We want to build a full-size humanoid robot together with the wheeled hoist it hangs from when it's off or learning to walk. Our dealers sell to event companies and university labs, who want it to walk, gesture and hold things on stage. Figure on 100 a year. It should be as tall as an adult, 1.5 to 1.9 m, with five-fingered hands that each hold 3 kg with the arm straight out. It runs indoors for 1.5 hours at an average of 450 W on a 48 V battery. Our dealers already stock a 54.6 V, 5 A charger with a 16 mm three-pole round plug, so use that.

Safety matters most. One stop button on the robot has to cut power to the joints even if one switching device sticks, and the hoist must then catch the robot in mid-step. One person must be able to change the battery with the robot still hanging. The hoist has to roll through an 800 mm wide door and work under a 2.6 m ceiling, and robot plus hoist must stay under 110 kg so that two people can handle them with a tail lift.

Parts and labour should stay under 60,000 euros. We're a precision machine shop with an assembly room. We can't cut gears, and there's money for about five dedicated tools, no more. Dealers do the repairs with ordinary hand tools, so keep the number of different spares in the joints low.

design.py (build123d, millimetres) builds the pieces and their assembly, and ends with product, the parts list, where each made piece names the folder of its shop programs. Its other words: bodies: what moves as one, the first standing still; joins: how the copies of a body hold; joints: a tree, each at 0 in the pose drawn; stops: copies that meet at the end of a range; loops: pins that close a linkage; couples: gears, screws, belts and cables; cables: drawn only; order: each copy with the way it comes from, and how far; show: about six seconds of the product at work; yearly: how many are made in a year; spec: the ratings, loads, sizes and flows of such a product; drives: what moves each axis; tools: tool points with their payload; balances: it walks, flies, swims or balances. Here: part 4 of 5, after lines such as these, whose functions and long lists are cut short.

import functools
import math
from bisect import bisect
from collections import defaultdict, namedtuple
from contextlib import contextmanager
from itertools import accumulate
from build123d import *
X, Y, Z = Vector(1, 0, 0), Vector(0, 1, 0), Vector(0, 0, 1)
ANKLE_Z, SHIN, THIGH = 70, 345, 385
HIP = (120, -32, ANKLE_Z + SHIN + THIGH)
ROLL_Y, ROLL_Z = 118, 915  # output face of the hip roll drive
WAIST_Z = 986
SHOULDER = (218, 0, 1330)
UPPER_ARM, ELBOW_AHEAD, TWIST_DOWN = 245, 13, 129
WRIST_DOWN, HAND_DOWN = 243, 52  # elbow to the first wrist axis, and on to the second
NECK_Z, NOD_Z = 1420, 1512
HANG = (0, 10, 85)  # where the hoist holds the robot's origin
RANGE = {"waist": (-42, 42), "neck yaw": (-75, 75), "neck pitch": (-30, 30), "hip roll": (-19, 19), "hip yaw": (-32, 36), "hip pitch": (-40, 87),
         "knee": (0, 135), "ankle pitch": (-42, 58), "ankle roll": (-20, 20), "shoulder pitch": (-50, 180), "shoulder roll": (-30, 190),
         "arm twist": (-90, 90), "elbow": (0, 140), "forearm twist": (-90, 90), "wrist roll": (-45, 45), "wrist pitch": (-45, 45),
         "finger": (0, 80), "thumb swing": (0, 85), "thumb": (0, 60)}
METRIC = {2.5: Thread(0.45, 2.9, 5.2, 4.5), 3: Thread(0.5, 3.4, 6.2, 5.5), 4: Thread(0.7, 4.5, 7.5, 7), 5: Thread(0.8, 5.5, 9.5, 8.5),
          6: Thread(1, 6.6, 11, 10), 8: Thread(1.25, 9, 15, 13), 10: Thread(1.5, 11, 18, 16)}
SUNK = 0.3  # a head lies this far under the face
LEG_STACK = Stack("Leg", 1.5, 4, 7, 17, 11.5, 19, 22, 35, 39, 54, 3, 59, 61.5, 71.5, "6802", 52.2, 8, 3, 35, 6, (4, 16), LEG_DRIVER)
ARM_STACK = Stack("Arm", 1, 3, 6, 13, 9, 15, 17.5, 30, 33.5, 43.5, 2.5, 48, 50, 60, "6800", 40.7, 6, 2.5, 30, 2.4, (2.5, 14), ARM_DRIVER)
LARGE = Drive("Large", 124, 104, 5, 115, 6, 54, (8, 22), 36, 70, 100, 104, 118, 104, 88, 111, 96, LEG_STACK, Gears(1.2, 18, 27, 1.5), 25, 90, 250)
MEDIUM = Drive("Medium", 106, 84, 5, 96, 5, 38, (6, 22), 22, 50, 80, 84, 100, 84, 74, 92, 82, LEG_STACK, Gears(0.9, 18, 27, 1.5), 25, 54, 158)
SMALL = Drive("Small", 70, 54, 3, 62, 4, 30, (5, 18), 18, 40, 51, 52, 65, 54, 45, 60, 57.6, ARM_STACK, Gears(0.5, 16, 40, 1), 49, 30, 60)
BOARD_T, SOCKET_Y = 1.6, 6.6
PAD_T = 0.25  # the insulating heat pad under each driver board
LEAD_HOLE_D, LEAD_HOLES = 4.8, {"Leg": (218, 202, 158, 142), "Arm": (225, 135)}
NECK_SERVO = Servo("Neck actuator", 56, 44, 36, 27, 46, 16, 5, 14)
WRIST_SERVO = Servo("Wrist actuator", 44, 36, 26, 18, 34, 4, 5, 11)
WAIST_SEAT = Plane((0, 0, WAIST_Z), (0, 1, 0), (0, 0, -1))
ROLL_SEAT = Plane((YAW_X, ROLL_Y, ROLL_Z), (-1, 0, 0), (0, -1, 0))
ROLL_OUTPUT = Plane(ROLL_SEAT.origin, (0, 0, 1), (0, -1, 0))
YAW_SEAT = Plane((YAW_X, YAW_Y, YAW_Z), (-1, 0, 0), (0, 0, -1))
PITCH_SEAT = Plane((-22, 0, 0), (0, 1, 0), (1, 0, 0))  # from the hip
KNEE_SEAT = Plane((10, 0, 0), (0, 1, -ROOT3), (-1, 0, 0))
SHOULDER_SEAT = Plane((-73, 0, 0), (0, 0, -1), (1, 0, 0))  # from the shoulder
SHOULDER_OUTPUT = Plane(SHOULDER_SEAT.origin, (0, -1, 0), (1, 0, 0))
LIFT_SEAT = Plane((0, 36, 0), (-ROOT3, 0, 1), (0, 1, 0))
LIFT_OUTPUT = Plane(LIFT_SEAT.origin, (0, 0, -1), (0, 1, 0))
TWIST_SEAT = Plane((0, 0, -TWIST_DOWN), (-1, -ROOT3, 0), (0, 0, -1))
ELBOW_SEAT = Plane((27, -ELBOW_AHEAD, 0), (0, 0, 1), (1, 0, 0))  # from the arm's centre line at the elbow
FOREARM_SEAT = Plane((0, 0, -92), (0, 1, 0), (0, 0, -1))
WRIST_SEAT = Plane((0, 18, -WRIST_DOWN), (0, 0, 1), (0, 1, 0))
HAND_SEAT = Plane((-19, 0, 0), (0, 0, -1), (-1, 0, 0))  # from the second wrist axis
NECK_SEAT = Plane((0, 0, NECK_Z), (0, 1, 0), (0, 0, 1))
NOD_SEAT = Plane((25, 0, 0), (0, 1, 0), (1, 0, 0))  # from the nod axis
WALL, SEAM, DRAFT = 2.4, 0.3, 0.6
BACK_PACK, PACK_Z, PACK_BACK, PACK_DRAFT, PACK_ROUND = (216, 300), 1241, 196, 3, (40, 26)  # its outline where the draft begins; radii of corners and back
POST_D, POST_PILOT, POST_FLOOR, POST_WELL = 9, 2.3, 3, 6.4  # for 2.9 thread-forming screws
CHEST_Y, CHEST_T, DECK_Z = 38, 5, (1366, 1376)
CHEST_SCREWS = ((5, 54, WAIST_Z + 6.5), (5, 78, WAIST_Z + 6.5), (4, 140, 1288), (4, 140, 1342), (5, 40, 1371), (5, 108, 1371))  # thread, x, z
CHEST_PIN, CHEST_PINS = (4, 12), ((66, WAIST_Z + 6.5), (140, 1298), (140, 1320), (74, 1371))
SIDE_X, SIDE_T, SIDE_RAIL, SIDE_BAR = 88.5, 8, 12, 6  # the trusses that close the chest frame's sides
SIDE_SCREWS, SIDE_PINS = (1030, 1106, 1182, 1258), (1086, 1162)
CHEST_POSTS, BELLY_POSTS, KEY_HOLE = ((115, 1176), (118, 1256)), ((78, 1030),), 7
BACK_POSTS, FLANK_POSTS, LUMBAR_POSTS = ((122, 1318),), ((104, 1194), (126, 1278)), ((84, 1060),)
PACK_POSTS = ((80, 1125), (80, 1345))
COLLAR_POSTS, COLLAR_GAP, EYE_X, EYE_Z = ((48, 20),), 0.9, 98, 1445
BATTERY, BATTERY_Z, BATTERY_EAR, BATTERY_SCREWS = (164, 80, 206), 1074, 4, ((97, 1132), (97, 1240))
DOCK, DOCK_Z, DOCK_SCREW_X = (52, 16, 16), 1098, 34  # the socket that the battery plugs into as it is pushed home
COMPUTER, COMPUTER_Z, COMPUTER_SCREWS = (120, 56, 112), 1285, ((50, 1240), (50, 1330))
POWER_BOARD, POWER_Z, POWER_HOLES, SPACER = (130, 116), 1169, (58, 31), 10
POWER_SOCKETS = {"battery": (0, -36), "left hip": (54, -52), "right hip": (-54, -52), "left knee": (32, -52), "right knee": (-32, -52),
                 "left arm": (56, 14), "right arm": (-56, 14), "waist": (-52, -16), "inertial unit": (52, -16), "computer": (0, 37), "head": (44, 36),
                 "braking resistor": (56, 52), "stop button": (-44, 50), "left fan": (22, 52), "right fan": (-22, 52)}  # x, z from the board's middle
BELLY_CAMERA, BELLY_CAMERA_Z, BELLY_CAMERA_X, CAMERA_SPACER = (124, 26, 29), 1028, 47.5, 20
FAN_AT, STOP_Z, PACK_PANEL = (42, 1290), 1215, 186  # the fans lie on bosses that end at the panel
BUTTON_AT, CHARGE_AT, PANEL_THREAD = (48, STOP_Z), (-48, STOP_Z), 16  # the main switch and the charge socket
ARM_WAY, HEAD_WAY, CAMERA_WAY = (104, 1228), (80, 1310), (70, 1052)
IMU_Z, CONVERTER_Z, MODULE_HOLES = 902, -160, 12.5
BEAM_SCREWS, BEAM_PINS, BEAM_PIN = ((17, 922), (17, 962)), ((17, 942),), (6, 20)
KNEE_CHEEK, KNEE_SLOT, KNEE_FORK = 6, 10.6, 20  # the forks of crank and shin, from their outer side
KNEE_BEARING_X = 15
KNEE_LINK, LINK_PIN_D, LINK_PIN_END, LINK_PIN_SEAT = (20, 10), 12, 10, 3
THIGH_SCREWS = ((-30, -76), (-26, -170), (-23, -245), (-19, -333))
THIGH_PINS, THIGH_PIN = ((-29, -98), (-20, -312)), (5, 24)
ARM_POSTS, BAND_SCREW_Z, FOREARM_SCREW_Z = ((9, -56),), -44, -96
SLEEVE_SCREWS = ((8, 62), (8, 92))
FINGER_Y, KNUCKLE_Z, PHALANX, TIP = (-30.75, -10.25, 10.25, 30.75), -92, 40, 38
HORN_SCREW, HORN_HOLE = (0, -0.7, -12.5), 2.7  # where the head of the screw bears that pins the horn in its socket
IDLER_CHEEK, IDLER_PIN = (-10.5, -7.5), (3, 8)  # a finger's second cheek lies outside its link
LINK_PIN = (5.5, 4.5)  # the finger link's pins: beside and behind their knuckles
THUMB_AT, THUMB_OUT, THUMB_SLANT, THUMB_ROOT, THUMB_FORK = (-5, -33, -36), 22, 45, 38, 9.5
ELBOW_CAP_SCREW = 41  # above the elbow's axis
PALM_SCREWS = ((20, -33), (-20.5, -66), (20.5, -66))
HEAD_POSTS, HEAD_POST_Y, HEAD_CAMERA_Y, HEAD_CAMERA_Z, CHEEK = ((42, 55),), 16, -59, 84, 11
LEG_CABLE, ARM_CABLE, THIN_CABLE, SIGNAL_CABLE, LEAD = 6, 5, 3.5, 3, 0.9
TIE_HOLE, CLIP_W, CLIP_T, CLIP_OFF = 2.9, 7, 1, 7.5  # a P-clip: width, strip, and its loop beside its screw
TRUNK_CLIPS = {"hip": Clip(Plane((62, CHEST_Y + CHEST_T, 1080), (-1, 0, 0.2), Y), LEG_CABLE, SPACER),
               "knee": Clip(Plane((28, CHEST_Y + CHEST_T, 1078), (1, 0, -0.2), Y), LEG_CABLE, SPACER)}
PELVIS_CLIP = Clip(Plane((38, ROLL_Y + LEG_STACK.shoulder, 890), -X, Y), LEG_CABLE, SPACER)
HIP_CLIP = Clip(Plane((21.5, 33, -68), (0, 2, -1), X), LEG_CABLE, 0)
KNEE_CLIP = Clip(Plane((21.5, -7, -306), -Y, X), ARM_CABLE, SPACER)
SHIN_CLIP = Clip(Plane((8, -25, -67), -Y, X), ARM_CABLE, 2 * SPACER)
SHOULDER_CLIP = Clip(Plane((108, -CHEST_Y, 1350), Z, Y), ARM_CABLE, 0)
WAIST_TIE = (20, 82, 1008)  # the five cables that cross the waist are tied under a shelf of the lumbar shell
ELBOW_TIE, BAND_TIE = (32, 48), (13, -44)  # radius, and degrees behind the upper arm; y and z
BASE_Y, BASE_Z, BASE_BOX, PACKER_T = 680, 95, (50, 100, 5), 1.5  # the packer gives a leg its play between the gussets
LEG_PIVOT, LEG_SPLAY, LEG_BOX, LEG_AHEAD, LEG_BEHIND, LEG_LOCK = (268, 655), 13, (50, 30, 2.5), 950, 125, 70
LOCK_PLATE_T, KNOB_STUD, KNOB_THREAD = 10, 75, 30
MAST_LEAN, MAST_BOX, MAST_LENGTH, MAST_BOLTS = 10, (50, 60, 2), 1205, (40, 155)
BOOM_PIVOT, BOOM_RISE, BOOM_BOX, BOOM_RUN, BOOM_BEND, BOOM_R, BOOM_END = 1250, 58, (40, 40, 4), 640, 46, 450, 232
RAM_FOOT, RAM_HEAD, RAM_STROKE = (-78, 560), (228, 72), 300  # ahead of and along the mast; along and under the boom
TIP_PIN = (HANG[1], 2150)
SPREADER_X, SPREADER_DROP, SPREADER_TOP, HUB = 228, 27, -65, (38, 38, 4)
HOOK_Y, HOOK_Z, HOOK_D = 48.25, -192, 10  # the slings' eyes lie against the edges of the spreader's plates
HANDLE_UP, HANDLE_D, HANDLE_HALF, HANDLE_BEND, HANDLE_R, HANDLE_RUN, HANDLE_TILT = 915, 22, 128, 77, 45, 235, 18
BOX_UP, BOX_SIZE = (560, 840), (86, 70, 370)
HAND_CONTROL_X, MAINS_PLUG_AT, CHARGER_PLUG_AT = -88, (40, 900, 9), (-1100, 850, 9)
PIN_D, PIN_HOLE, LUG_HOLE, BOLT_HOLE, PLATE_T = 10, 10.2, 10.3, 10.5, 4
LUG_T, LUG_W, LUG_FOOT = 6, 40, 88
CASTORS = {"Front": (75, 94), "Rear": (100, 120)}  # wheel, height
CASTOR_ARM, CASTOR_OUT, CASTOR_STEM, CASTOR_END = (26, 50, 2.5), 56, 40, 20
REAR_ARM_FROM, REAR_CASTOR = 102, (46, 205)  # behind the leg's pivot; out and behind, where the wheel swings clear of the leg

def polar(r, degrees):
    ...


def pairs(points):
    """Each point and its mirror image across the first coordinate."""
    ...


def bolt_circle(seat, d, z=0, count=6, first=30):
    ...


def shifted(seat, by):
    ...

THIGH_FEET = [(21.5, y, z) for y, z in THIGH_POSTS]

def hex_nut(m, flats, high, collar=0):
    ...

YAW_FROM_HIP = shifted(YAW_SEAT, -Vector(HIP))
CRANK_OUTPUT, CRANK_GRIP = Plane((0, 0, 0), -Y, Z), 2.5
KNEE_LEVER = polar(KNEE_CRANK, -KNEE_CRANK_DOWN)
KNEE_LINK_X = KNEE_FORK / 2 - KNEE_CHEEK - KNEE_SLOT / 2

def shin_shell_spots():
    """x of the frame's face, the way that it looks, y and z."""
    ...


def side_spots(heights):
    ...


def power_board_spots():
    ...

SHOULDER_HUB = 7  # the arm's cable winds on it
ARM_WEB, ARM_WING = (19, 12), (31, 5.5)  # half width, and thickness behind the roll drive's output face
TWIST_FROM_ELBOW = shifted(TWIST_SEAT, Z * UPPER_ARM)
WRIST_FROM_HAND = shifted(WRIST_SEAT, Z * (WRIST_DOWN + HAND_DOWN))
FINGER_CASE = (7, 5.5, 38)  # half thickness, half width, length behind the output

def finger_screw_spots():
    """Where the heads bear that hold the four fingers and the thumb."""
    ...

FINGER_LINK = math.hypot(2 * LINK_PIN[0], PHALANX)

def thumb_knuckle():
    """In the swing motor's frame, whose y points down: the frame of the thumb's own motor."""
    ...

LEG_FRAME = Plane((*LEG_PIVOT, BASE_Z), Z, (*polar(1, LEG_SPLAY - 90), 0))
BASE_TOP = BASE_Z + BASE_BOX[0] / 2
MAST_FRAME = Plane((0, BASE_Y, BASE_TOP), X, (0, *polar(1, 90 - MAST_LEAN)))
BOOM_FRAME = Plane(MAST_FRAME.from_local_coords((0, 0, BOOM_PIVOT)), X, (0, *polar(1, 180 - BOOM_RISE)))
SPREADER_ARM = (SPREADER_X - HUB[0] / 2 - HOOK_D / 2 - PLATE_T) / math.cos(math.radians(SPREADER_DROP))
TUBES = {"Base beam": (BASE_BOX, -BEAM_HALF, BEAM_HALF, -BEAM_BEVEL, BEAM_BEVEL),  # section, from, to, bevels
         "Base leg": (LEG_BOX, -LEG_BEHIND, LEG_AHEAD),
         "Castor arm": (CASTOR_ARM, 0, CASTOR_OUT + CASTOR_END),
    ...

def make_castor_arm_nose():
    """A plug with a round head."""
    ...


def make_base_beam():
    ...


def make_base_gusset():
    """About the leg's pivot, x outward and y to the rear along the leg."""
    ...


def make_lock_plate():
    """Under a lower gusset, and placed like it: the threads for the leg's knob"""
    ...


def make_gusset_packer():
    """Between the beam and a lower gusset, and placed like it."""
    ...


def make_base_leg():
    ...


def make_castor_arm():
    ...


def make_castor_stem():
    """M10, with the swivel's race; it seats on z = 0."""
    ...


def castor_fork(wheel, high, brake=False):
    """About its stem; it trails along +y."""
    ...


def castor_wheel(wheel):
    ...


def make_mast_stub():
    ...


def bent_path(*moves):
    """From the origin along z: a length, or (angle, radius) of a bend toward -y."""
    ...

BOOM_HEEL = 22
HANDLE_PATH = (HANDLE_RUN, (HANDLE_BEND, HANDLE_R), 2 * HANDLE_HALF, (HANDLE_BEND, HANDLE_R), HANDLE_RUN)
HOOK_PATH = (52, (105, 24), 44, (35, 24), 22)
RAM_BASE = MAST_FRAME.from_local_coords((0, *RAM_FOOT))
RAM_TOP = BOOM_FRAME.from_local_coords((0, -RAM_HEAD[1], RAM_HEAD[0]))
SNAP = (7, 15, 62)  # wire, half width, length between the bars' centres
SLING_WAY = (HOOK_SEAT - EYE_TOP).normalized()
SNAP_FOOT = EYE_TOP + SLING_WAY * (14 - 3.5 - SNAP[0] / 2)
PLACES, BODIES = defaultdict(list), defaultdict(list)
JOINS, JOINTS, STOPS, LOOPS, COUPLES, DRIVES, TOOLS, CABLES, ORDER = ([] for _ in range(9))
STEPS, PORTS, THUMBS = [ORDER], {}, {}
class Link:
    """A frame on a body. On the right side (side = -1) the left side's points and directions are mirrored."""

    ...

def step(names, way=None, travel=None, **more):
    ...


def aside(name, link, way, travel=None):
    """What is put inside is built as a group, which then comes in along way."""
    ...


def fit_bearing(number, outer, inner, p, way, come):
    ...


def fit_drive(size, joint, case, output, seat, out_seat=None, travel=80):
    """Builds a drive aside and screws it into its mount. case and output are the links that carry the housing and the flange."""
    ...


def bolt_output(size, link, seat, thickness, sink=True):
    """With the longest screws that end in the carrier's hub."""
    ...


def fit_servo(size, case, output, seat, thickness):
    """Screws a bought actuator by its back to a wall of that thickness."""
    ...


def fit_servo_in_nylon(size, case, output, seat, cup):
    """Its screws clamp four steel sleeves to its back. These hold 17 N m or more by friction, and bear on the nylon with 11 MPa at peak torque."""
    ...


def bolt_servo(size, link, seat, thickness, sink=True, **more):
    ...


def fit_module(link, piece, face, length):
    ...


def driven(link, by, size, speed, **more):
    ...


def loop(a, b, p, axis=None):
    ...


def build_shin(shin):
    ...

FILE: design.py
def fit_knee_bearing(knee, shin, s, frame):
    race = [link.along((s * KNEE_BEARING_X, 0, 0), X).copy(f"Knee bearing {part}") for link, part in ((knee, "outer"), (shin, "inner"))]
    step(race, knee.way(-X * s), 20)
    JOINS.append([race[0], frame, "press"])


def fit_link_pin(fork):
    """fork: the link of the crank or the shin, whose thick cheek lies outward."""
    face = fork.moved((KNEE_FORK / 2, *KNEE_LEVER))
    face.along((-KNEE_CHEEK, 0, 0), -X).put("Knee link pin", Z, 25)
    face.along((LINK_PIN_SEAT - KNEE_CHEEK, 0, 0), X).put("Link pin screw", Z, 18)


def build_thigh(yaw, thigh, shin):
    hand, knee = yaw.hand, thigh.moved((0, 0, -THIGH))
    crank = thigh.hinge(f"{shin.body} crank", (0, 0, 0), X, thigh.pose("knee"))
    link = crank.hinge(f"{shin.body} link", (0, *KNEE_LEVER), X, -thigh.pose("knee")).moved((KNEE_LINK_X, *KNEE_LEVER))
    arm = Plane(KNEE_SEAT.origin, (0, *KNEE_LEVER), -X)
    output, face = Plane(arm.origin, -arm.y_dir, -X), KNEE_SEAT.origin.X + LEG_STACK.face
    loop(link, shin, (KNEE_LINK_X, *KNEE_LEVER), X)
    yaw.put(f"{hand} hip yaw bracket")
    driven(thigh, fit_drive(LARGE, thigh.body, yaw, thigh, PITCH_SEAT), LARGE, 358)
    inner = thigh.put(f"{hand} inner thigh frame", X, 60)
    bolt_output(LARGE, thigh, PITCH_SEAT, 11)
    thigh.dowels(THIGH_PIN, [(face + 9, y, z) for y, z in THIGH_PINS], X, inner)
    fit_knee_bearing(knee, shin, -1, inner)
    with aside(f"{hand.lower()} lower leg", thigh, X, 120):
        outer = thigh.put(f"{hand} outer thigh frame")
        thigh.clip(HIP_CLIP)
        thigh.clip(KNEE_CLIP)
        # At both ends of the range the link's lever is 0.38 of the crank, and the controller allows 170 N m (10 kN); one peak is listed
        driven(shin, fit_drive(LARGE, crank.body, thigh, crank, KNEE_SEAT, output), LARGE, 457)
        fit_knee_bearing(knee, shin, 1, outer)
        with aside(crank.body, crank, -X, 30):
            bar = link.at(Plane((-KNEE_LINK[1] / 2, 0, 0), -Z, X)).put("Knee link")
            for z in (0, -THIGH):
                link.along((-KNEE_LINK[1] / 2, 0, z), X).put("Knee link bush", Z, 20, "press", bar)
            step([crank.at(arm).copy(f"{hand} knee crank")], link.way(Z), 80)
            fit_link_pin(crank)
        crank.button_screws(6, 16, bolt_circle(output, LARGE.out_circle, CRANK_GRIP), -X, 50)
        with aside(f"{hand.lower()} shin", shin, -Z, 100):
            build_shin(shin)
        fit_link_pin(shin)
    thigh.screws(6, 20, [(21.5, y, z) for y, z in THIGH_SCREWS], X)
    shin.along((20, 0, 0), X).put("Knee pin", Z, 70)
    step([shin.standard("Lock nut M10", "ISO7040 M10", (-20, 0, 0), -X)], shin.way(-X), 25)
    shin.put(f"{hand} shin shell", -Y, 140)
    for x, way, y, z in shin_shell_spots():
        shin.screws(3, 10, [(x + way * POST_FLOOR, y, z)], X * way, 50)
    inner = thigh.put(f"{hand} inner thigh shell", -X, 150)
    shell = thigh.put(f"{hand} thigh shell", X, 110)
    thigh.put(f"{hand} hip cap", X, 20, "glue", shell)
    thigh.screws(2.9, 13, [(x + POST_FLOOR, y, z) for x, y, z in THIGH_FEET], X, 70)
    thigh.put(f"{hand} thigh plate", -Y, 40, "glue", inner)


def build_leg(pelvis):
    hand = pelvis.hand
    roll = pelvis.axis("hip roll", ROLL_SEAT.origin, -Y)
    yaw = roll.axis("hip yaw", YAW_SEAT.origin, Z).moved(HIP)
    thigh = yaw.axis("hip pitch", (0, 0, 0), -X)
    shin = thigh.axis("knee", (0, 0, -THIGH), X).moved((0, 0, -THIGH))
    driven(roll, fit_drive(MEDIUM, roll.body, pelvis, roll, ROLL_SEAT, ROLL_OUTPUT), MEDIUM, 573)
    roll.moved(YAW_SEAT.origin).put("Hip roll bracket", -Y, 40)
    bolt_output(MEDIUM, roll, ROLL_OUTPUT, 12)
    driven(yaw, fit_drive(MEDIUM, yaw.body, roll, yaw.moved(-Vector(HIP)), YAW_SEAT), MEDIUM, 300)
    with aside(f"{hand.lower()} leg", yaw, -Z, 60):
        build_thigh(yaw, thigh, shin)
    bolt_output(MEDIUM, yaw, YAW_FROM_HIP, 14, sink=False)
    return pelvis, roll, yaw, thigh, shin


# ---------------------------------------------------------------- Hand
def tip_bend(root):
    """How far the link bends a finger's tip when its root is bent so far."""
    turn = lambda x, z, a: Vector(x, 0, z).rotate(Axis.Y, a)
    low, high = -10, 130
    for _ in range(30):
        bend = (low + high) / 2
        span = turn(0, -PHALANX, root) + turn(*LINK_PIN, root + bend) - Vector(-LINK_PIN[0], 0, LINK_PIN[1])
        low, high = (bend, high) if span.length < FINGER_LINK else (low, bend)
    return bend


FINGER = namedtuple("Rating", "rated peak")(0.5, 0.9)


def fit_on_horn(link, piece, cheek):
    """Pushes a fork onto a finger motor's horn, screws it there, and sets the idler's pin through the cheek whose outside lies at that y."""
    fork = link.put(piece, -Z, 30)
    link.screws(2.5, 10, [HORN_SCREW], -Y, 24)
    step([pin := link.standard("Dowel 3x8", "ISO2338 3x8", (0, cheek, 0), Y)], link.way(-Y), 15)
    JOINS.append([pin, fork, "glue"])
    return fork


def build_finger(base, name, pose, span):
    """base is the frame of the finger's motor."""
    root = base.hinge(name, (0, 0, 0), Y, pose, span)
    tip = root.hinge(f"{name} tip", (0, 0, -PHALANX), Y, tip_bend(pose)).moved((0, 0, -PHALANX))
    near, far = Vector(-LINK_PIN[0], -7.2, LINK_PIN[1]), Vector(LINK_PIN[0], -7.2, LINK_PIN[1])
    link = Link(base.hinge(f"{name} link", near, Y).body, Plane(base.point(near), tip.point(far) - base.point(near), base.way(Y)).location)
    motor = [base.copy("Finger motor case"), root.copy("Finger motor output")]
    step(motor)
    fit_on_horn(root, "Finger root", IDLER_CHEEK[0])
    end = tip.put("Finger tip", -Z, 25)
    pin = tip.standard("Dowel 3x14", "ISO2338 3x14", (0, -5, 0), Y)
    step([pin], tip.way(Y), 25)
    link.put("Finger link", Y, 20)
    for owner, p, piece in ((base, near, motor[0]), (tip, far, end)):
        owner.along(p - Y * 0.1, -Y).put("Finger link pin", Z, 15, "press", piece)
    JOINS.append([pin, end, "glue"])
    loop(link, tip, far + Y * 0.75, Y)
    driven(root, motor, FINGER, 90)
    return motor[0]


def build_hand(wrist, palm):
    hand = palm.hand
    driven(palm, fit_servo_in_nylon(WRIST_SERVO, palm, wrist, HAND_SEAT, palm.put(f"{hand} hand back")), WRIST_SERVO, 182)
    for y, finger in zip(FINGER_Y, ("index", "middle", "ring", "little")):
        name = f"{hand.lower()} {finger} finger"
        with aside(name, palm, -X, 40):
            build_finger(palm.at(Plane((0, y, KNUCKLE_Z), X, Z)), name, palm.pose("finger"), RANGE["finger"])
    across = Plane(THUMB_AT, X * palm.side, Y)
    swing = palm.axis("thumb swing", THUMB_AT, -Z)
    with aside(f"{hand.lower()} thumb", palm, -X, 40):
        motor = [palm.at(across).copy("Finger motor case"), swing.at(across).copy("Finger motor output")]
        step(motor)
        root = fit_on_horn(swing.at(across), "Thumb root", -THUMB_FORK)
        knuckle = swing.at(across).at(thumb_knuckle())
        with aside(f"{hand.lower()} thumb end", knuckle, -Z, 50):
            JOINS.append([build_finger(knuckle, f"{hand.lower()} thumb", palm.pose("thumb"), RANGE["thumb"]), root, "glue"])
    palm.screws(2.5, 10, finger_screw_spots(), X, 30)
    driven(swing, motor, FINGER, 90)
    THUMBS[hand] = knuckle
    inside = palm.put(f"{hand} palm", -X, 30)
    palm.screws(2.9, 13, [(1 - POST_FLOOR, y, z) for y, z in PALM_SCREWS], -X)
    TOOLS.append({"on": inside, "at": palm.point((-16, 0, -68)), "payload_kg": 3})


# ---------------------------------------------------------------- Arm
def build_arm(chest, pitch):
    hand = chest.hand
    upper = pitch.axis("shoulder roll", (0, 0, 0), -Y)
    twist = upper.axis("arm twist", (0, 0, 0), Z).moved((0, 0, -UPPER_ARM))
    elbow = twist.axis("elbow", ELBOW_SEAT.origin, -X)
    forearm = elbow.axis("forearm twist", (0, 0, 0), Z)
    wrist = forearm.axis("wrist roll", WRIST_SEAT.origin, Y).moved((0, 0, -WRIST_DOWN - HAND_DOWN))
    palm = wrist.axis("wrist pitch", (0, 0, 0), -X)
    pitch.at(Plane((0, 0, 0), X, Z * pitch.side)).put("Shoulder bracket", X, 40)
    bolt_output(SMALL, pitch, SHOULDER_OUTPUT, SHOULDER_HUB + 9)
    driven(upper, fit_drive(SMALL, upper.body, pitch, upper, LIFT_SEAT, LIFT_OUTPUT), SMALL, 191)
    pitch.at(Plane((0, 6, 0), X, -Y * pitch.side)).put("Shoulder cap", (*polar(1, 14), 0), 50, "glue",
                                                       f"Small drive housing-{len(PLACES['Small drive housing'])}")
    with aside(f"{hand.lower()} arm", upper, Y, 40):
        upper.put("Upper arm bracket")
        driven(twist, fit_drive(SMALL, twist.body, upper, twist.moved((0, 0, UPPER_ARM)), TWIST_SEAT), SMALL, 207)
        with aside(f"{hand.lower()} elbow bracket", twist, -Z, 30):
            bracket = twist.put(f"{hand} elbow bracket")
            twist.put(f"{hand} arm sleeve", Z, 130)
            twist.screws(3, 10, [(ELBOW_SEAT.origin.X - 1 + POST_FLOOR, y, z) for y, z in SLEEVE_SCREWS], X)
        bolt_output(SMALL, twist, TWIST_FROM_ELBOW, 9, sink=False)
        twist.put(f"{hand} elbow guard", -Z, 150, "glue", bracket)
        driven(elbow, fit_drive(SMALL, elbow.body, twist, elbow, ELBOW_SEAT), SMALL, 318)
        twist.at(ELBOW_SEAT).put("Elbow cap", -Z, 70)
        twist.at(ELBOW_SEAT).screws(2.9, 13, [(ELBOW_CAP_SCREW, 0, -ARM_STACK.face - 3 - SUNK)], Z)
        with aside(f"{hand.lower()} forearm", elbow, X, 70):
            lever = elbow.put(f"{hand} forearm bracket")
            driven(forearm, fit_servo(NECK_SERVO, elbow, forearm, FOREARM_SEAT, 8), NECK_SERVO, 182)
            elbow.put("Forearm band", -Z, 70)
            for s in (1, -1):
                elbow.screws(3, 8, [(0, s * (30 + POST_FLOOR), BAND_SCREW_Z)], Y * s)
            forearm.bush(NECK_SERVO.bore, FOREARM_SEAT.origin - Z * 8, -Z, forearm.put("Forearm frame", -Z, 30))
            bolt_servo(NECK_SERVO, forearm, FOREARM_SEAT, 8, sink=False)
            fit_module(forearm, "Hand converter", Plane((0, WRIST_SEAT.origin.Y - WRIST_SERVO.length, CONVERTER_Z), X, Y), 8)
            driven(wrist, fit_servo(WRIST_SERVO, forearm, wrist.moved((0, 0, WRIST_DOWN + HAND_DOWN)), WRIST_SEAT, 6), WRIST_SERVO, 182)
            shell = forearm.put("Forearm shell", -Z, 190)
            wrist.put(f"{hand} wrist bracket", -Z, 50)
            bolt_servo(WRIST_SERVO, wrist, WRIST_FROM_HAND, 6, travel=25)
            for s in (1, -1):
                forearm.screws(3, 8, [(s * (31 + POST_FLOOR), 0, FOREARM_SCREW_Z)], X * s)
                forearm.at(Plane((0, 0, 0), X * s * forearm.side, Z)).put("Forearm plate", -Y, 20, "glue", shell)
            with aside(f"{hand.lower()} hand", palm, X, 60):
                build_hand(wrist, palm)
            bolt_servo(WRIST_SERVO, wrist, HAND_SEAT, 6)
        bolt_output(SMALL, elbow, ELBOW_SEAT, 7)
        elbow.at(shifted(ELBOW_SEAT, X * 7)).put("Elbow cover", Z, 20, "glue", lever)
    bolt_output(SMALL, upper, LIFT_OUTPUT, ARM_WEB[1])
    upper.put("Upper arm front shell", -Y, 90)
    upper.put("Upper arm rear shell", Y, 60)
    upper.screws(2.9, 19, [(x, LIFT_SEAT.origin.Y + 8 + POST_FLOOR, z) for x, z in pairs(ARM_POSTS)], Y)
    return chest, pitch, upper, twist, elbow, forearm, wrist, palm


# ---------------------------------------------------------------- Chest, neck and head
def frame_screws(chest, s):
    spots = [*CHEST_SCREWS, *((4, *p) for p in side_spots(SIDE_SCREWS))]
    for m, length in ((4, 12), (5, 16)):
        chest.screws(m, length, pairs([(x, s * (CHEST_Y + CHEST_T), z) for size, x, z in spots if size == m]), Y * s)


def frame_dowels(chest, pins, plate):
    for s in (1, -1):
        chest.dowels(CHEST_PIN, [(x, s * (CHEST_Y + CHEST_T), z) for x, z in pins], Y * s, plate)


def build_chest(chest, pelvis, neck):
    back, pitches = CHEST_Y + CHEST_T, []
    frame_dowels(chest, pairs(CHEST_PINS[:1]), chest.put("Waist plate"))
    driven(pelvis, fit_drive(MEDIUM, pelvis.body, chest, pelvis, WAIST_SEAT), MEDIUM, 286)
    with aside("front plate", chest, -Y, 60):
        plate = chest.at(Plane((0, -CHEST_Y, 0), X, -Y)).put("Front frame plate")
        chest.bush(16, (-CAMERA_WAY[0], -back, CAMERA_WAY[1]), -Y, plate)
        for s in (1, -1):
            chest.moved((0, 0, 0), s).clip(SHOULDER_CLIP)
        step([chest.along((s * BELLY_CAMERA_X, -back, BELLY_CAMERA_Z), -Y).copy("Camera spacer") for s in (1, -1)], -Y, 30)
        chest.moved((0, -back - CAMERA_SPACER, BELLY_CAMERA_Z)).put("Belly camera", -Y, 30)
        chest.screws(4, 30, [(s * BELLY_CAMERA_X, -CHEST_Y, BELLY_CAMERA_Z) for s in (1, -1)], Y)
    for s in (1, -1):
        shoulder = chest.moved((s * SHOULDER[0], *SHOULDER[1:]), s)
        pitches.append(shoulder.axis("shoulder pitch", (0, 0, 0), -X))
        with aside(f"{shoulder.hand.lower()} shoulder", shoulder, Y, 100):
            frame_dowels(chest.moved((0, 0, 0), s), CHEST_PINS[1:3], shoulder.at(Plane(SHOULDER_SEAT.origin, X, Z)).put("Shoulder plate"))
            driven(pitches[-1], fit_drive(SMALL, pitches[-1].body, shoulder, pitches[-1], SHOULDER_SEAT, SHOULDER_OUTPUT), SMALL, 320)
        with aside(f"{shoulder.hand.lower()} side frame", chest, Y, 100):
            side = chest.moved((0, 0, 0), s)
            frame_dowels(side, side_spots(SIDE_PINS), side.moved((SIDE_X, 0, 0)).put("Side frame plate"))
            if s > 0:
                side.moved((SIDE_X + SIDE_T / 2, 0, sum(SIDE_SCREWS[1:3]) / 2)).put("Braking resistor", X, 30)
                side.screws(3, 10, [(SIDE_X + SIDE_T / 2 + 2, 0, z) for z in SIDE_SCREWS[1:3]], X, 35)
    with aside("deck", chest, Y, 100):
        frame_dowels(chest, pairs(CHEST_PINS[3:]), chest.put("Deck plate"))
        driven(neck, fit_servo(NECK_SERVO, chest, neck, NECK_SEAT, 10), NECK_SERVO, 182)
    frame_screws(chest, -1)
    with aside("rear plate", chest, Y, 120):
        plate = chest.at(Plane((0, back, 0), X, -Y)).put("Rear frame plate")
        for hole, way in ((16, ARM_WAY), (20, HEAD_WAY)):
            for x, z in pairs([way]):
                chest.bush(hole, (x, back, z), Y, plate)
        for clip in TRUNK_CLIPS.values():
            for s in (1, -1):
                chest.moved((0, 0, 0), s).clip(clip)
        chest.moved((0, back, DOCK_Z)).put("Battery socket", Y, 30)
        chest.moved((0, back, COMPUTER_Z)).put("Computer", Y, 30)
        chest.screws(3, 8, [(x, back + 3, z) for x, z in pairs([*COMPUTER_SCREWS, (DOCK_SCREW_X, DOCK_Z)])], Y)
        step([chest.along((x, back, z), Y).copy("Board spacer") for x, z in pairs(power_board_spots())], Y, 20)
        chest.at(Plane((0, back + SPACER, POWER_Z), -X, Y)).put("Power board", Z, 30)
        chest.screws(3, 16, [(x, back + SPACER + BOARD_T, z) for x, z in pairs(power_board_spots())], Y)
    frame_screws(chest, 1)
    chest.put("Belly shell", -Y, 160)
    chest.screws(2.9, 16, [(x, -CHEST_Y, z) for x, z in pairs(BELLY_POSTS)], Y)
    shells = [chest.put(piece, Y, 130) for piece in ("Lumbar shell", "Left flank shell", "Right flank shell", "Back shell")]
    chest.screws(3, 8, [(x, back + POST_FLOOR, z) for x, z in pairs(LUMBAR_POSTS + FLANK_POSTS + BACK_POSTS)], Y, 60)
    with aside("back pack", chest, Y, 100):
        chest.put("Back pack")
        for x, z in pairs([FAN_AT]):
            chest.at(Plane((x, PACK_PANEL, z), X, -Y)).put("Fan", Z, 150)
            chest.screws(2.9, 16, [(x + k, PACK_PANEL - 10, z + k) for k in (25, -25)], -Y)
        chest.along((0, PACK_BACK, STOP_Z), Y).put("Stop button", Z, 60)
        chest.along((0, PACK_BACK - WALL, STOP_Z), -Y).put("Stop button nut", Z, 130)
        for piece, (x, z) in (("Power button", BUTTON_AT), ("Charge socket", CHARGE_AT)):
            chest.along((x, PACK_BACK, z), Y).put(piece, Z, 50)
            chest.along((x, PACK_BACK - WALL, z), -Y).put("Panel nut", Z, 130)
    chest.screws(3, 8, [(x, back + POST_FLOOR, z) for x, z in pairs(PACK_POSTS)], Y, lock="nylon patch")  # thread lock would crack ABS
    chest.along((CHARGE_AT[0], PACK_BACK, CHARGE_AT[1]), Y).put("Charge plug", Z, 30)
    chest.put("Collar", Z, 70)
    chest.screws(3, 10, [(x, y, DECK_Z[1] + POST_FLOOR) for x, y in pairs(COLLAR_POSTS)], Z)
    eyes = [chest.moved((s * EYE_X, 0, DECK_Z[1])).put("Lifting eye", Z, 60) for s in (1, -1)]
    # The battery goes in last, and comes out with the robot on its hoist: four screws of the chest shell, and four of its own
    chest.moved((0, -back, BATTERY_Z)).put("Battery", -Y, 160)
    chest.screws(5, 10, [(x, -back - BATTERY_EAR, z) for x, z in pairs(BATTERY_SCREWS)], -Y, lock="nylon patch")
    step([shell := chest.copy("Chest shell")], path=[chest.way(-Y) * 2.6, chest.way(-Y) * 130 - chest.way(Z) * 50])  # it goes up under the collar
    chest.screws(2.9, 16, [(x, -CHEST_Y, z) for x, z in pairs(CHEST_POSTS)], Y, 140)
    chest.put("Chest plate", -Y, 30, "glue", shell)
    for s in (1, -1):
        for piece, to in (("Front shoulder ring", shell), ("Rear shoulder ring", shells[-1])):
            chest.at(Plane((s * 164, 0, SHOULDER[2]), Y, X * s)).put(piece, Z, 40, "glue", to)
    return pitches, eyes


def build_head(neck):
    top, wall = neck.moved((0, 0, NOD_Z)), NOD_SEAT.origin.X - NECK_SERVO.length - 5.5
    head = top.axis("neck pitch", (0, 0, 0), X)
    fork = neck.moved((0, 0, NECK_Z)).put("Neck fork", Z, 40)
    bolt_servo(NECK_SERVO, neck, NECK_SEAT, 8)
    neck.bush(NECK_SERVO.bore, NECK_SEAT.origin + Z * 8, Z, fork)
    with aside("head", head, Z, 80):
        frame = head.put("Head frame")
        head.along((wall, 0, 0), X).put("Idler insert", -Z, 20, "press", frame)
        driven(head, fit_servo_in_nylon(NECK_SERVO, head, top, NOD_SEAT, frame), NECK_SERVO, 182)
        head.moved((0, HEAD_CAMERA_Y, HEAD_CAMERA_Z)).put("Head camera", -Y, 30)
        head.screws(3, 8, [(s * 22.5, HEAD_CAMERA_Y + 4, HEAD_CAMERA_Z) for s in (1, -1)], Y)
    bolt_servo(NECK_SERVO, top, NOD_SEAT, CHEEK)
    race = fit_bearing("688", top, head, (-32, 0, 0), X, -X)
    # With this screw and the four in the other cheek out, the head lifts off with its actuator and bares the fork's screws
    head.along((wall - 10, 0, 0), -X).put("Idler screw", Z, 35)
    JOINS.append([race[0], fork, "press"])
    head.put("Visor", -Y, 140)
    skull = head.put("Skull", Y, 170)
    head.put("Crown", Z, 90, "glue", skull)
    for hand, s in (("Left", 1), ("Right", -1)):
        head.put(f"{hand} ear cap", X * s, 20, "glue", skull)
    head.screws(2.9, 16, [(x, HEAD_POST_Y + 4 + POST_FLOOR, z) for x, z in pairs(HEAD_POSTS)], Y)
    return head


# ---------------------------------------------------------------- Hoist; its welds are MAG fillets
def flat(link, piece, origin, x_dir, normal, to, thick=LUG_T):
    """Welds on a plate that lies on the face at origin; on the right side it is turned over."""
    origin, normal = Vector(origin), Vector(normal)
    plane = Plane(origin, x_dir, normal) if link.side > 0 else Plane(origin + normal * thick, x_dir, -normal)
    return link.at(plane).put(piece, Z * link.side, 30, "weld", to)


def knobs(link, y, z, half):
    link.along((-half, y, z), -X).put("Star knob screw", Z, 100)
    link.along((half, y, z), X).put("Star knob nut", Z, 40)


def fit_castor(link, n, wheel, high):
    """link: the face that it seats on."""
    axle, name = Vector(0, wheel / 3, wheel / 2 - high), f"{n.lower()} castor {len(PLACES[f'{n} castor fork']) + 1}"
    fork = link.hinge(f"{name} swivel", (0, 0, 0), Z)
    rolls = fork.hinge(name, axle, X)
    step([link.copy(f"{n} castor stem"), fork.copy(f"{n} castor fork"), rolls.along(axle, X).copy(f"{n} castor wheel")], -Z, 50)
    step([link.standard("Lock nut M10", "ISO7040 M10", (0, 0, CASTOR_ARM[0]), Z)], Z, 20)


HANDLE_AT = MAST_FRAME.from_local_coords((0, (MAST_BOX[1] + HANDLE_D) / 2, HANDLE_UP))
HAND_CONTROL = Link("hoist").moved(HANDLE_AT + X * HAND_CONTROL_X)

def build_hoist():
    base = Link("hoist")
    mast = base.at(MAST_FRAME)
    beam = base.at(Plane((0, BASE_Y, BASE_Z), Z, X)).put("Base beam")
    mast.put("Mast stub", Z, 30, "weld", beam)
    outward, half = Vector(*polar(1, LEG_SPLAY)), BASE_BOX[0] / 2
    for s in (1, -1):
        side = base.moved((0, 0, 0), s)
        flat(side, "Base gusset", (*LEG_PIVOT, BASE_TOP), outward, Z, beam, PLATE_T)
        under = lambda z, thick: side.at(Plane((*LEG_PIVOT, z - thick * (s > 0)), outward, Z * s))
        packer = under(BASE_Z - half, PACKER_T).put("Gusset packer", -Z * s, 30, "weld", beam)
        gusset = under(BASE_Z - half - PACKER_T, PLATE_T).put("Base gusset", -Z * s, 30, "weld", packer)
        under(BASE_Z - half - PACKER_T - PLATE_T, LOCK_PLATE_T).put("Lock plate", -Z * s, 30, "weld", gusset)
    for s in (1, -1):
        corner, ahead, pivot, thick = base.moved((0, 0, 0), s), LEG_FRAME.z_dir, LEG_FRAME.origin, CASTOR_ARM[0]
        # With its knob out the leg folds parallel, and the knob locks it again: the base is then 700 wide
        name, seat = f"{corner.hand.lower()} base leg", pivot - ahead * LEG_LOCK + Z * (half + PLATE_T)
        knob, out = Link(f"{name} knob", side=s), 360 * KNOB_STUD / METRIC[PIN_D].pitch
        JOINTS.append({"name": knob.body, "type": "screw", "on": base.body, "moves": knob.body, "at": knob.point(seat), "axis": Z,
                       "pitch": METRIC[PIN_D].pitch, "range": [0, out], "comes_out": True})
        side, fold = corner.hinge(name, pivot, -Z, 0, (0, LEG_SPLAY), after={knob.body: out}), JOINTS[-1]
        front, rear = pivot + ahead * LEG_AHEAD + Z * (half - thick / 2), pivot - ahead * REAR_ARM_FROM + Z * (half + thick / 2)
        slant = (outward * REAR_CASTOR[0] - ahead * (REAR_CASTOR[1] - REAR_ARM_FROM)).normalized()
        with aside(name, side, outward, 100):
            leg = side.at(LEG_FRAME).put("Base leg")
            for n, piece, at, way, come in (("Front", "Castor arm", front, ahead, Z), ("Rear", "Rear castor arm", rear, slant, X)):
                arm, end = side.at(Plane(at, Z, way)).put(piece, come, 30, "weld", leg), TUBES[piece][2]
                side.at(Plane(at + way * end, Z, way)).put("Castor arm nose", Z, 20, "press", arm)
                fit_castor(side.at(Plane(at + way * (end - CASTOR_END) - Z * thick / 2, X * s, Z)), n, *CASTORS[n])
            side.at(Plane(rear, Z, -slant)).put("Castor arm plug", Z, 20, "press", arm)
            side.at(Plane(pivot - ahead * LEG_BEHIND, Z, -ahead)).put("Leg plug", Z, 20, "press", leg)
        corner.screws(10, 80, [pivot + Z * (half + PLATE_T)], Z, lock=None)
        step([corner.standard("Lock nut M10", "ISO7040 M10", pivot - Z * (half + PACKER_T + PLATE_T), -Z)], -Z, 25)
        fold["holds_by"] = [knob.along(seat, Z).put("Star knob screw", Z, 90), leg]
        STOPS.extend({"joint": name, "at": angle, "between": [leg, beam]} for angle in fold["range"])
    with aside("mast", mast, Z, 220):
        tube = mast.put("Mast")
        for s in (1, -1):
            flat(mast.moved((0, 0, 0), s), "Lug", (MAST_BOX[0] / 2, 0, BOOM_PIVOT), Z, X, tube)
            flat(mast.moved((0, 0, 0), s), "Ram lug", (MAST_BOX[0] / 2, *RAM_FOOT), -Y, X, tube, PLATE_T)
        path, up = bent_path(*HANDLE_PATH), Vector(0, *polar(1, 90 + HANDLE_TILT))
        handle = Link("hoist", Plane(HANDLE_AT, X, X.cross(up)).location * Plane(path @ 0.5, path % 0.5, X).location.inverse())
        step([bar := handle.copy("Handle")], mast.way(Y), 60)
        JOINS.append([bar, tube, "weld"])
        for k, s in ((0, 1), (1, -1)):
            handle.along(path @ k, (path % k) * s).put("Handle grip", -Z, 190, "press", bar)
        mast.moved((0, 0, MAST_LENGTH)).put("Mast plug", Z, 90, "press", tube)
        mast.moved((0, MAST_BOX[1] / 2, sum(BOX_UP) / 2)).put("Control box", Y, 40)
        mast.screws(6, 12, [(0, MAST_BOX[1] / 2 - MAST_BOX[2], z) for z in BOX_UP], -Y, 80, "nylon patch")
    for z in MAST_BOLTS:
        knobs(mast, 0, z, MAST_BOX[0] / 2)
    step([control := HAND_CONTROL.copy("Hand control")], path=[Z * 16, Y * 60])
    JOINS.append([control, bar, "rests"])
    boom = base.hinge("boom", BOOM_FRAME.origin, X).at(BOOM_FRAME)
    tip = Link("boom").moved((0, *TIP_PIN))
    with aside("boom", boom, Z, 80):
        tube = boom.moved((0, 0, -BOOM_HEEL)).put("Boom")
        boom.along((0, 0, 0), X).put("Boom bush", Z, 60, "weld", tube)
        for s in (1, -1):
            flat(boom.moved((0, 0, 0), s), "Lug", (BOOM_BOX[0] / 2, -RAM_HEAD[1], RAM_HEAD[0]), -Y, X, tube)
            flat(tip.moved((0, 0, 0), s), "Lug", (BOOM_BOX[0] / 2, 0, 0), (0, *polar(1, 180 - BOOM_RISE + BOOM_BEND)), X, tube)
    knobs(mast, 0, BOOM_PIVOT, MAST_BOX[0] / 2 + LUG_T)
    line = (RAM_TOP - RAM_BASE).normalized()
    case = base.hinge("ram swing", RAM_BASE, X).at(Plane(RAM_BASE, X, line))
    ram = Link("ram", Plane(RAM_TOP, X, line).location)
    JOINTS.append({"name": "ram", "type": "slide", "on": case.body, "moves": "ram", "at": RAM_TOP, "axis": line, "range": [40 - RAM_STROKE, 40]})
    step(parts := [case.copy("Ram case"), ram.copy("Ram rod")], -Y, 120)
    DRIVES.append({"joint": "ram", "by": parts, "rated": 12000, "peak": 12000, "speed": 5, "brake": True})  # its screw locks itself
    loop(ram, boom, (0, -RAM_HEAD[1], RAM_HEAD[0]), X)
    knobs(mast, *RAM_FOOT, MAST_BOX[0] / 2 + PLATE_T)
    knobs(boom, -RAM_HEAD[1], RAM_HEAD[0], BOOM_BOX[0] / 2 + LUG_T)
    # It swings freely and hangs plumb; its range is what the boom's travel asks of it
    spreader, hooks = tip.hinge("spreader", (0, 0, 0), X, 0, (-60, 6), holds_by="load"), []
    with aside("spreader", spreader, -Z, 60):
        hub, path = spreader.put("Spreader hub"), bent_path(*HOOK_PATH)
        slope = Vector(math.cos(math.radians(SPREADER_DROP)), 0, -math.sin(math.radians(SPREADER_DROP)))
        x, ends = HUB[0] / 2 + SPREADER_ARM * slope.X, []
        for s in (1, -1):
            wing = spreader.at(Plane((0, 0, 0), X * s, Z))
            arm = wing.at(Plane((HUB[0] / 2, 0, SPREADER_TOP), Y, slope)).put("Spreader arm", Z, 30, "weld", hub)
            plate = wing.at(Plane((x, 0, HOOK_Z), Y, X)).put("Spreader plate", Z, 30, "weld", arm)
            for k in (1, -1):
                ends.append(wing.at(Plane((x + PLATE_T + HOOK_D / 2, k * 14, HOOK_Z), X * k, Y * k)))
                hooks.append(ends[-1].put("Hook", X * k, 30, "weld", plate))
        for end, hook in zip(ends, hooks):
            end.along(path @ 1, path % 1).put("Hook cap", Z, 30, "press", hook)
        spreader.at(Plane((0, 0, TUBES["Spreader hub"][1]), X, -Z)).put("Hub plug", Z, 20, "press", hub)
    knobs(tip, 0, 0, BOOM_BOX[0] / 2 + LUG_T)


build_hoist()
CHEST = Link("spreader", Pos(HANG))
HIPS, NECK = CHEST.axis("waist", WAIST_SEAT.origin, Z), CHEST.axis("neck yaw", NECK_SEAT.origin, Z)
with aside("robot", CHEST, -Y, 700):
    PELVIS_PLATE = HIPS.put("Pelvis plate")
    for s in (1, -1):
        HIPS.moved((0, 0, 0), s).clip(PELVIS_CLIP)
    fit_module(HIPS, "Inertial unit", Plane((0, ROLL_Y + LEG_STACK.shoulder, IMU_Z), X, Y), 10)
    HIPS.dowels(BEAM_PIN, [(x, ROLL_Y + LEG_STACK.face - BEAM_PIN[1] / 2, z) for x, z in pairs(BEAM_PINS)], -Y, PELVIS_PLATE)
    HIPS.put("Pelvis beam", -Y, 30)
    HIPS.screws(6, 20, [(x, ROLL_Y + LEG_STACK.shoulder, z) for x, z in pairs(BEAM_SCREWS)], Y)
    LEGS = [build_leg(HIPS.moved((0, 0, 0), s)) for s in (1, -1)]
    with aside("chest", CHEST, Z, 60):
        PITCHES, EYES = build_chest(CHEST, HIPS, NECK)
    bolt_output(MEDIUM, HIPS, WAIST_SEAT, 14)
    HIPS.put("Pelvis cover", -Y, 130)
    HIPS.screws(3, 8, [(x, -34, WAIST_Z - 14 - POST_FLOOR) for x in (12, -12)], -Z)
    ARMS = [build_arm(CHEST.moved((0, 0, 0), pitch.side), pitch) for pitch in PITCHES]
    HEAD_LINK = build_head(NECK)
for k, s in enumerate((1, -1)):
    sling = Link("spreader", side=s).at(Plane(SNAP_FOOT, Y.cross(SLING_WAY), SLING_WAY))
    snap, gate, strap = sling.copy("Snap hook"), sling.copy("Snap hook gate"), sling.moved((0, 0, SNAP[2])).copy("Sling")
    step([snap], path=[sling.way(-Z) * 11, sling.way(-Y) * 45])
    step([gate], sling.way(X), 20)
    step([strap], in_place="tied")  # its two eyes are slipped over the spreader's hooks
    JOINS.append([snap, EYES[k], "linked"])


# ================================================================ Cables
# A trunk is held on both sides of each joint, by a port's grommet, a P-clip or a tie, so that no plug takes its pull; in neck and forearm it slides
# in a bush. Fixed bends have a radius of 3 diameters or more. The bows at knee (160 long) and elbow bend with 7.5 or more, the others with 4 or more,
# and all are high-flex robot cable that is rated for 4. Ties and plugs aren't drawn
BOARD_FACE = CHEST_Y + CHEST_T + SPACER + BOARD_T


def on(link, *points):
    return [(link.body, link.point(p)) for p in points]


def tied(link, point, way):
    """A point, and the way that the cable runs there."""
    return [(link.body, link.point(point), link.way(way))]


def clipped(link, clip, way):
    """Through a P-clip's loop, more or less along way."""
    along = clip.seat.y_dir
    return tied(link, clip.seat.from_local_coords((CLIP_OFF, 0, clip.spacer + CLIP_T + clip.cable / 2)), along * along.dot(way))


def under_shelf(chest, x):
    return tied(chest, (x, WAIST_TIE[1], WAIST_TIE[2] - LEG_CABLE / 2), Y)


def board_socket(name, angled=None):
    """Out of a plug on the power board: rearward, or that way from an angled one."""
    x, z = POWER_SOCKETS[name]
    if angled:
        return tied(CHEST, (x, BOARD_FACE + 8, POWER_Z + z), angled)
    return [spot for high in (2, 16) for spot in tied(CHEST, (x, BOARD_FACE + high, POWER_Z + z), Y)]


def port(joint, k, up=False):
    """From the back of a plug on a driver board (k = 1 or -1) out of the cover: radially, or up from an angled plug."""
    size, link, side = PORTS[joint]
    x, y, z = size.stack.driver.mouth + 1, SOCKET_Y * k * side, -size.stack.shield - PAD_T - 4.8
    return tied(link, (x + 2, y, z), -Z) if up else tied(link, (x, y, z), X) + tied(link, (size.d / 2 - 1, y, z), X)


def cable(d, start, *between, finish="black rubber"):
    """Stretches of (body, point) or (body, point, way); the last one is given from its plug outward, like the first."""
    spots = [*start, *(spot for stretch in between[:-1] for spot in stretch), *((*spot[:2], *(-way for way in spot[2:])) for spot in between[-1][::-1])]
    legs = [b[1] - a[1] for a, b in zip(spots, spots[1:])]
    ways = [(a / a.dot(a) + b / b.dot(b)).normalized() for a, b in zip(legs[:1] + legs, legs + legs[-1:])]  # along the circle through three points
    CABLES.append({"d": d, "finish": finish, "through": [[*spot, way][:3] for spot, way in zip(spots, ways)]})


def twin(across, *stretches):
    """A red and a black lead, side by side along across."""
    for s, colour in ((1, "red"), (-1, "black")):
        cable(LEAD, *([(body, p + across * (s * 0.55 * LEAD)) for body, p, *_ in stretch] for stretch in stretches), finish=f"{colour} plastic")


def wire_motor(size, link):
    """The three phases and the thermistor's pair, from the winding through the shield to their pads."""
    t, driver, r, angles = size.stack, size.stack.driver, size.lead_circle / 2, LEAD_HOLES[size.stack.family]
    top, start = -t.shield - PAD_T - BOARD_T, -t.iron_end - t.turns * (size.lead_circle < size.recess)
    angles = angles if len(angles) == 4 else [a + k for a in angles for k in (2.1, -2.1)]  # two leads share a hole
    for (x, y), angle, colour in zip((*driver.phases.values(), driver.thermistor), angles, ("yellow", "green", "blue", "white")):
        at, d = lambda r, z: (*polar(r, angle), z), 1.8 if colour == "white" else driver.lead
        round_pad = [(x - 2.4, y - 10, top - 3.2)] if y == 0 and size is SMALL else []
        cable(d, on(link, at(r, start), at(r, 0.4 - t.housing), at(r, -t.shield - 0.6), at(r - 2, top - 2.6), *round_pad),
              on(link, (x, y, top - d / 2)), finish=f"{colour} plastic")


def wire_leg(pelvis, roll, yaw, thigh, shin):
    chest, n = CHEST.moved((0, 0, 0), pelvis.side), pelvis.hand.lower()
    cable(LEG_CABLE, board_socket(f"{n} hip", -Z), clipped(chest, TRUNK_CLIPS["hip"], -Z), on(chest, (50, 47, 1043), (24, 56, 1006)),
          under_shelf(chest, 14), tied(pelvis, (4, 197, 965), (0.1, 0.1, -1.2)), port(f"{n} hip roll", -1))
    cable(LEG_CABLE, port(f"{n} hip roll", 1), on(pelvis, (15, 169, 898)), tied(pelvis, (4, 129, 884), (0, -1, -0.1)),
          tied(roll, (18, 56, 927), (0.5, -0.2, 0.8)), port(f"{n} hip yaw", 1))
    cable(LEG_CABLE, port(f"{n} hip yaw", -1), tied(roll, (8, 54, 924), (-0.5, 0.5, -0.9)), tied(yaw, (-88, 105, 21), (0.1, -0.8, -0.8)),
          port(f"{n} hip pitch", 1))
    # The knee's trunk passes all three hip axes in one bow of 370
    cable(LEG_CABLE, board_socket(f"{n} knee", -Z), clipped(chest, TRUNK_CLIPS["knee"], -Z), on(chest, (32, 47, 1028), (13, 62, 1006)),
          under_shelf(chest, 7), tied(pelvis, (8, 177, 975), (0.3, 0.3, -0.9)), clipped(pelvis, PELVIS_CLIP, -Z), on(roll, (19, 174, 783)),
          on(yaw, (-31, 175, -70), (21, 103, -42)), clipped(thigh, HIP_CLIP, -Z), on(thigh, (30, 32, -100), (43, 33, -111), (68, 37, -107), (80, 36, -84)),
          port(f"{n} knee crank", 1))
    cable(ARM_CABLE, port(f"{n} knee crank", -1), on(thigh, (72, 33, -95), (62, 6, -145), (43, -2, -245)), clipped(thigh, KNEE_CLIP, -Z),
          on(thigh, (KNEE_FORK + 12.5, 6, -THIGH)), clipped(shin, SHIN_CLIP, -Z), on(shin, (29, -33, -108)), port(f"{n} upper ankle crank", 1)[:1])
    cable(ARM_CABLE, port(f"{n} upper ankle crank", -1)[:1], on(shin, (21, -38, -141), (0, -48, -167), (-20, -36, -191)),
          port(f"{n} lower ankle crank", -1)[:1])


def wire_arm(chest, pitch, upper, twist, elbow, forearm, wrist, palm):
    n, thumb = chest.hand.lower(), THUMBS[chest.hand]
    cable(ARM_CABLE, board_socket(f"{n} arm"), on(chest, (64, 93, 1196), (89, 82, 1223)),
          tied(chest, (ARM_WAY[0] - 1, CHEST_Y + 2, ARM_WAY[1] + 3), (0.1, -1.2, 0.3)), on(chest, (101, 17, 1251), (92, 8, 1276)),
          port(f"{n} shoulder pitch", 1))
    # The spiral is 240 long and held only at its ends; with the arm raised it winds on the bracket's hub, which takes 215
    hub, shoulder = SHOULDER_SEAT.origin.X + SHOULDER_HUB / 2 + 0.4, chest.moved(SHOULDER)
    cable(ARM_CABLE, port(f"{n} shoulder pitch", -1)[:1], on(chest, (82, -15, 1286), (62, -27, 1285), (48, -34, 1315), (66, -33, 1346)),
          clipped(chest, SHOULDER_CLIP, X), on(chest, (133, -28, 1363)), on(shoulder, (-69, -3, 37), (hub, 27, 27)),
          tied(shoulder, (hub, 47, 0), (0, 0.2, -1)), tied(pitch, (hub, -24, -28), (0, -1, 0.6)),
          on(pitch, (-64, -36, 10), (-54, -29, 23), (-41, -22, 27)), port(f"{n} shoulder roll", 1))
    cable(ARM_CABLE, port(f"{n} shoulder roll", -1, up=True), on(pitch, (-17, -34, 7)), tied(pitch, (0, -38, 4), (1.1, 0.2, -0.5)),
          tied(upper, (-1, -27, -56), (-0.7, 0.2, -0.8)), port(f"{n} arm twist", -1, up=True))
    cable(ARM_CABLE, port(f"{n} arm twist", 1)[:1], tied(upper, (-24, -31, -80.5), (-0.2, -0.6, -0.7)),
          on(upper, (-22, -35, -109), (-17, -30, -130), (-8, -20, -142)), tied(upper, (0, 0, -168), (-0.2, 0.2, -0.9)),
          tied(twist, (-17, -2, 53), (-0.9, -0.3, -0.5)), port(f"{n} elbow", -1))
    # Between its ties on cap and band the forearm's cable lies in a bow of 85, behind the elbow drive
    under, (up, back) = ELBOW_SEAT.origin.X - ARM_STACK.end - 3, polar(*ELBOW_TIE)
    cable(THIN_CABLE, port(f"{n} elbow", 1), on(twist, (-32, -18, 48), (-34, 1, 60), (-31, 18, 43)),
          tied(twist, (under, back - ELBOW_AHEAD, up), (0, -1, -0.8)), on(twist, (under, 1 - ELBOW_AHEAD, -10)),
          tied(elbow, (under + 3, *BAND_TIE), (0.2, 1, -1)), on(elbow, (-27, 15, -69)), tied(elbow, (-29, 5, -78), (0.2, 0.8, 0.5)))
    floor = FOREARM_SEAT.origin.Z + NECK_SERVO.length
    cable(THIN_CABLE, tied(elbow, (-22, 0, floor + THIN_CABLE / 2), (1, 0, 0.2)), on(elbow, (-12, 0, -45), (-2.5, 0, -52)), tied(elbow, (0, 0, -74), -Z),
          on(forearm, (0, 0, -104), (0, -6, -123)), tied(forearm, (0, -10, -143), Z))
    cable(THIN_CABLE, on(forearm, (0, -10, -177), (0, -8, -190)), on(forearm, (0, 0, -221), (0, 0, -208)))
    cable(THIN_CABLE, on(forearm, (6, -4, -221.8), (11, -11, -200), (4, 18, -180), (-1, 27, -212)), tied(forearm, (-1, 26, -234), (-0.1, 0.1, -1.1)),
          tied(wrist, (-18, 29, 34), (-0.9, -0.1, -0.8)), on(wrist, (-29, 22, 22)), tied(wrist, (-31, 8, 10), (0, -0.9, -1.1)),
          tied(palm, (-31, 4, -18), (-0.1, 0.5, -1.1)), on(palm, (-32, 18, -31), (-20, 39, -32), (-2, 38, -27), (5, 23, -24)),
          on(palm, (1, 9, -20), (3, 13, -22)))
    # Each finger motor also has a data lead beside its two
    twin(palm.way(X), on(palm, (-2, 8, -20.5), (-2, 9, -27)), on(palm, (-4, 5, -36), (-4, 9, -34)))
    for k, y in enumerate(FINGER_Y):
        twin(palm.way(X), on(palm, (2 * k - 3, 11, -19), (2 * k - 3, 10, -42)), on(palm, (2 * k - 3, 10 + math.copysign(4, y - 10) * (k != 2), -51)),
             on(palm, (2 * k - 3, y, -54), (2 * k - 3, y + math.copysign(2, 11 - y), -51.5)))
    twin(thumb.way(Y), on(palm, (-5, -24, -30.5), (-5, -25.5, -25), (*THUMB_AT[:2], -23)),
         on(thumb, (0, 0, FINGER_CASE[2]), (0, 0, FINGER_CASE[2] + 14)))


def wire_chest(head):
    dock = CHEST_Y + CHEST_T + 8
    cable(8, tied(CHEST, (0, dock, DOCK_Z), Y), on(CHEST, (0, 85, 1101)),
          on(CHEST.moved((0, 124, 1131)), *((0, *polar(27, a)) for a in range(-90, 91, 45))), on(CHEST, (0, 108, 1154), (0, 86, 1137)),
          board_socket("battery"))
    cable(LEG_CABLE, board_socket("waist"), tied(CHEST, (-50, 94, 1136), (0.1, 0.3, -0.9)), on(CHEST, (-35, 77, 1089)),
          tied(CHEST, (-5, 76, 1064), (0.7, -0.4, -0.7)), port("waist", 1))
    cable(SIGNAL_CABLE, board_socket("inertial unit"), on(CHEST, (47, 91, 1143), (22, 77, 1086), (11, 62, 1051), (3, 57, 1017)), under_shelf(CHEST, 0),
          tied(HIPS, (0, 180, 959), (0, -0.3, -0.7)), tied(HIPS, (0, 137, 913), Z))
    cable(ARM_CABLE, board_socket("computer"), on(CHEST, (14, 101, 1205), (56, 111, 1216), (72, 77, 1253)), tied(CHEST, (43, 64, 1264), X))
    cable(ARM_CABLE, board_socket("braking resistor", X), on(CHEST, (78, 60, 1223)),
          tied(CHEST, (ARM_WAY[0], CHEST_Y + 2, ARM_WAY[1] - 3), (0.5, -1, -0.1)), on(CHEST, (108, 30, 1222)),
          tied(CHEST, (SIDE_X + 13, 10, SIDE_SCREWS[2] - 6), Z))
    cable(THIN_CABLE, board_socket("head"),
          on(CHEST, (49, 87, 1212), (76, 73, 1253), (84, 53, 1292), (HEAD_WAY[0], 40, HEAD_WAY[1]), (58, 20, 1329), (26, 5, 1347)),
          tied(CHEST, (11, 0, DECK_Z[1]), -Z))
    cable(THIN_CABLE, tied(CHEST, (0, -12, DECK_Z[1]), -Z), on(CHEST, (-3, -15, 1355), (12, 2, 1309), (15, 8, 1360), (0, -2, 1384)),
          tied(NECK, (0, -2, 1426), (0.1, 0.1, 1)), tied(head, (0, -11, -47), (0, -0.2, 1)), tied(head, (0, -9.6, -26.3), (0, -0.4, -1)))
    cable(THIN_CABLE, tied(CHEST, (-43, 64, 1310), -X),
          on(CHEST, (-66, 58, 1311), (-79, 40, 1313), (-70, 15, 1313), (-45, 3, 1318), (-22, 2, 1333), (0, 2, 1384)),
          tied(NECK, (0, 2, 1426), (0.1, 0.1, 1)), on(NECK, (4, 3, 1449)), tied(head, (12, -18, -36), (0.1, -1, 0.3)),
          on(head, (16, -52, -8), (19, -69, 36)), tied(head, (20, -72, HEAD_CAMERA_Z - 12.5), -Z))
    cable(THIN_CABLE, tied(CHEST, (-43, 64, 1296), -X),
          on(CHEST, (-65, 57, 1301), (-81, 40, 1306), (-97, 15, 1290), (-105, -3, 1240), (-107, -1, 1140), (-101, -5, 1081), (-89, -18, 1059),
          (-CAMERA_WAY[0], -CHEST_Y - 2, CAMERA_WAY[1]), (-56, -54, 1058), (-36, -68, 1056)), tied(CHEST, (-30, -72, BELLY_CAMERA_Z + 14.5), Z))
    # Service loops, clear of the fans: with all its leads plugged in, the back pack stands 150 off
    cable(SIGNAL_CABLE, board_socket("stop button"), on(CHEST, (-56, 111, 1199), (-57, 129, 1135), (-26, 121, 1120), (7, 113, 1157), (3, 133, 1206)),
          tied(CHEST, (0, PACK_BACK - 38, STOP_Z), -Y))
    for (x, z), length, d in ((BUTTON_AT, 30, SIGNAL_CABLE), (CHARGE_AT, 16, ARM_CABLE)):
        side = CHEST.moved((0, 0, 0), math.copysign(1, x))
        cable(d, tied(side, (17, dock, DOCK_Z), Y), on(side, (37, 106, 1106), (72, 123, 1140), (85, 76, 1232), (70, 102, 1267), (56, 128, 1261)),
              tied(CHEST, (x, PACK_BACK - length, z), -Y))
    for s, hand in ((1, "left"), (-1, "right")):
        side = CHEST.moved((0, 0, 0), s)
        twin(X, board_socket(f"{hand} fan"), on(side, (24, 104, 1220), (26, 118, 1190), (27, 128, 1156), (28, 152, 1156), (30, 160, 1200)),
              on(side, (FAN_AT[0], PACK_PANEL - 10, FAN_AT[1] - 29), (FAN_AT[0] - 4, 164, 1248)))


def wire_hoist():
    base, mast, ram = Link("hoist"), Link("hoist").at(MAST_FRAME), Link("ram swing").at(Plane(RAM_BASE, X, RAM_TOP - RAM_BASE))
    cable(6, on(mast, (20, 70, 515), (24, 70, 480), (50, 50, 390), (74, 0, 380), (80, -50, 480)), on(ram, (80, -18, 35), (80, -18, 10)),
          finish="#d8d8d4 plastic")
    cable(11, on(HAND_CONTROL, (0, 0, -172), (4, -2, -260), (34, -14, -500), (58, -22, -615), (84, -28, -560)), on(mast, (0, 84, 515), (0, 88, 480)),
          finish="#d8d8d4 plastic")  # coiled
    plug = base.at(Plane(MAINS_PLUG_AT, X, Z))
    hank = [(-20 + 7 * k, *p) for k in range(2) for p in ((880, 200), (965, 165), (880, 140), (755, 165))]
    cable(6, on(mast, (-20, 70, 515), (-20, 76, 470)), on(base, (-20, 820, 260), *hank, (-10, 790, 60), (-10, 860, 6)),
          on(plug, (0, 0, 0), (-24, -4, -2)), finish="#d8d8d4 plastic")
    plug.put("Mains plug", Z, 30)


def wire_charger():
    (x, z), base = CHARGE_AT, Link("hoist")
    plug = base.at(Plane(CHARGER_PLUG_AT, -X, Z))
    cable(7, on(CHEST, (x, PACK_BACK + 34, z), (x, PACK_BACK + 62, z - 14), (-70, 290, 1040)),
          on(base, (-200, 330, 680), (-275, 420, 470), (-365, 620, 240), (-420, 850, 90), (-500, 945, 4), (-630, 890, 4), (-770, 765, 4),
             (-935, 795, 4)), on(plug, (0, 0, 0), (-50, 14, -4)))
    plug.put("Charger plug", Z, 30)


for size, link, _ in PORTS.values():
    wire_motor(size, link)
for links in LEGS:
    wire_leg(*links)
for links in ARMS:
    wire_arm(*links)
wire_chest(HEAD_LINK)
wire_hoist()
wire_charger()


def copies(name, piece):
    return [place * piece for place in PLACES[name]]


if __name__ == "__main__":
    assembly = Compound(children=[
        *copies("Base beam", make_base_beam()),  # Base beam
        *copies("Mast stub", make_mast_stub()),  # Mast stub
        *copies("Base gusset", make_base_gusset()),  # Base gusset
        *copies("Gusset packer", make_gusset_packer()),  # Gusset packer
        *copies("Lock plate", make_lock_plate()),  # Lock plate
        *copies("Base leg", make_base_leg()),  # Base leg
        *copies("Castor arm", make_castor_arm()),  # Castor arm
        *copies("Castor arm nose", make_castor_arm_nose()),  # Castor arm nose
        *copies("Front castor fork", castor_fork(*CASTORS["Front"])),  # Front castor fork
        *copies("Front castor stem", make_castor_stem()),  # Front castor stem
        *copies("Front castor wheel", castor_wheel(CASTORS["Front"][0])),  # Front castor wheel
        *copies("Lock nut M10", hex_nut(10, 16, 8.4, 3)),  # Lock nut M10
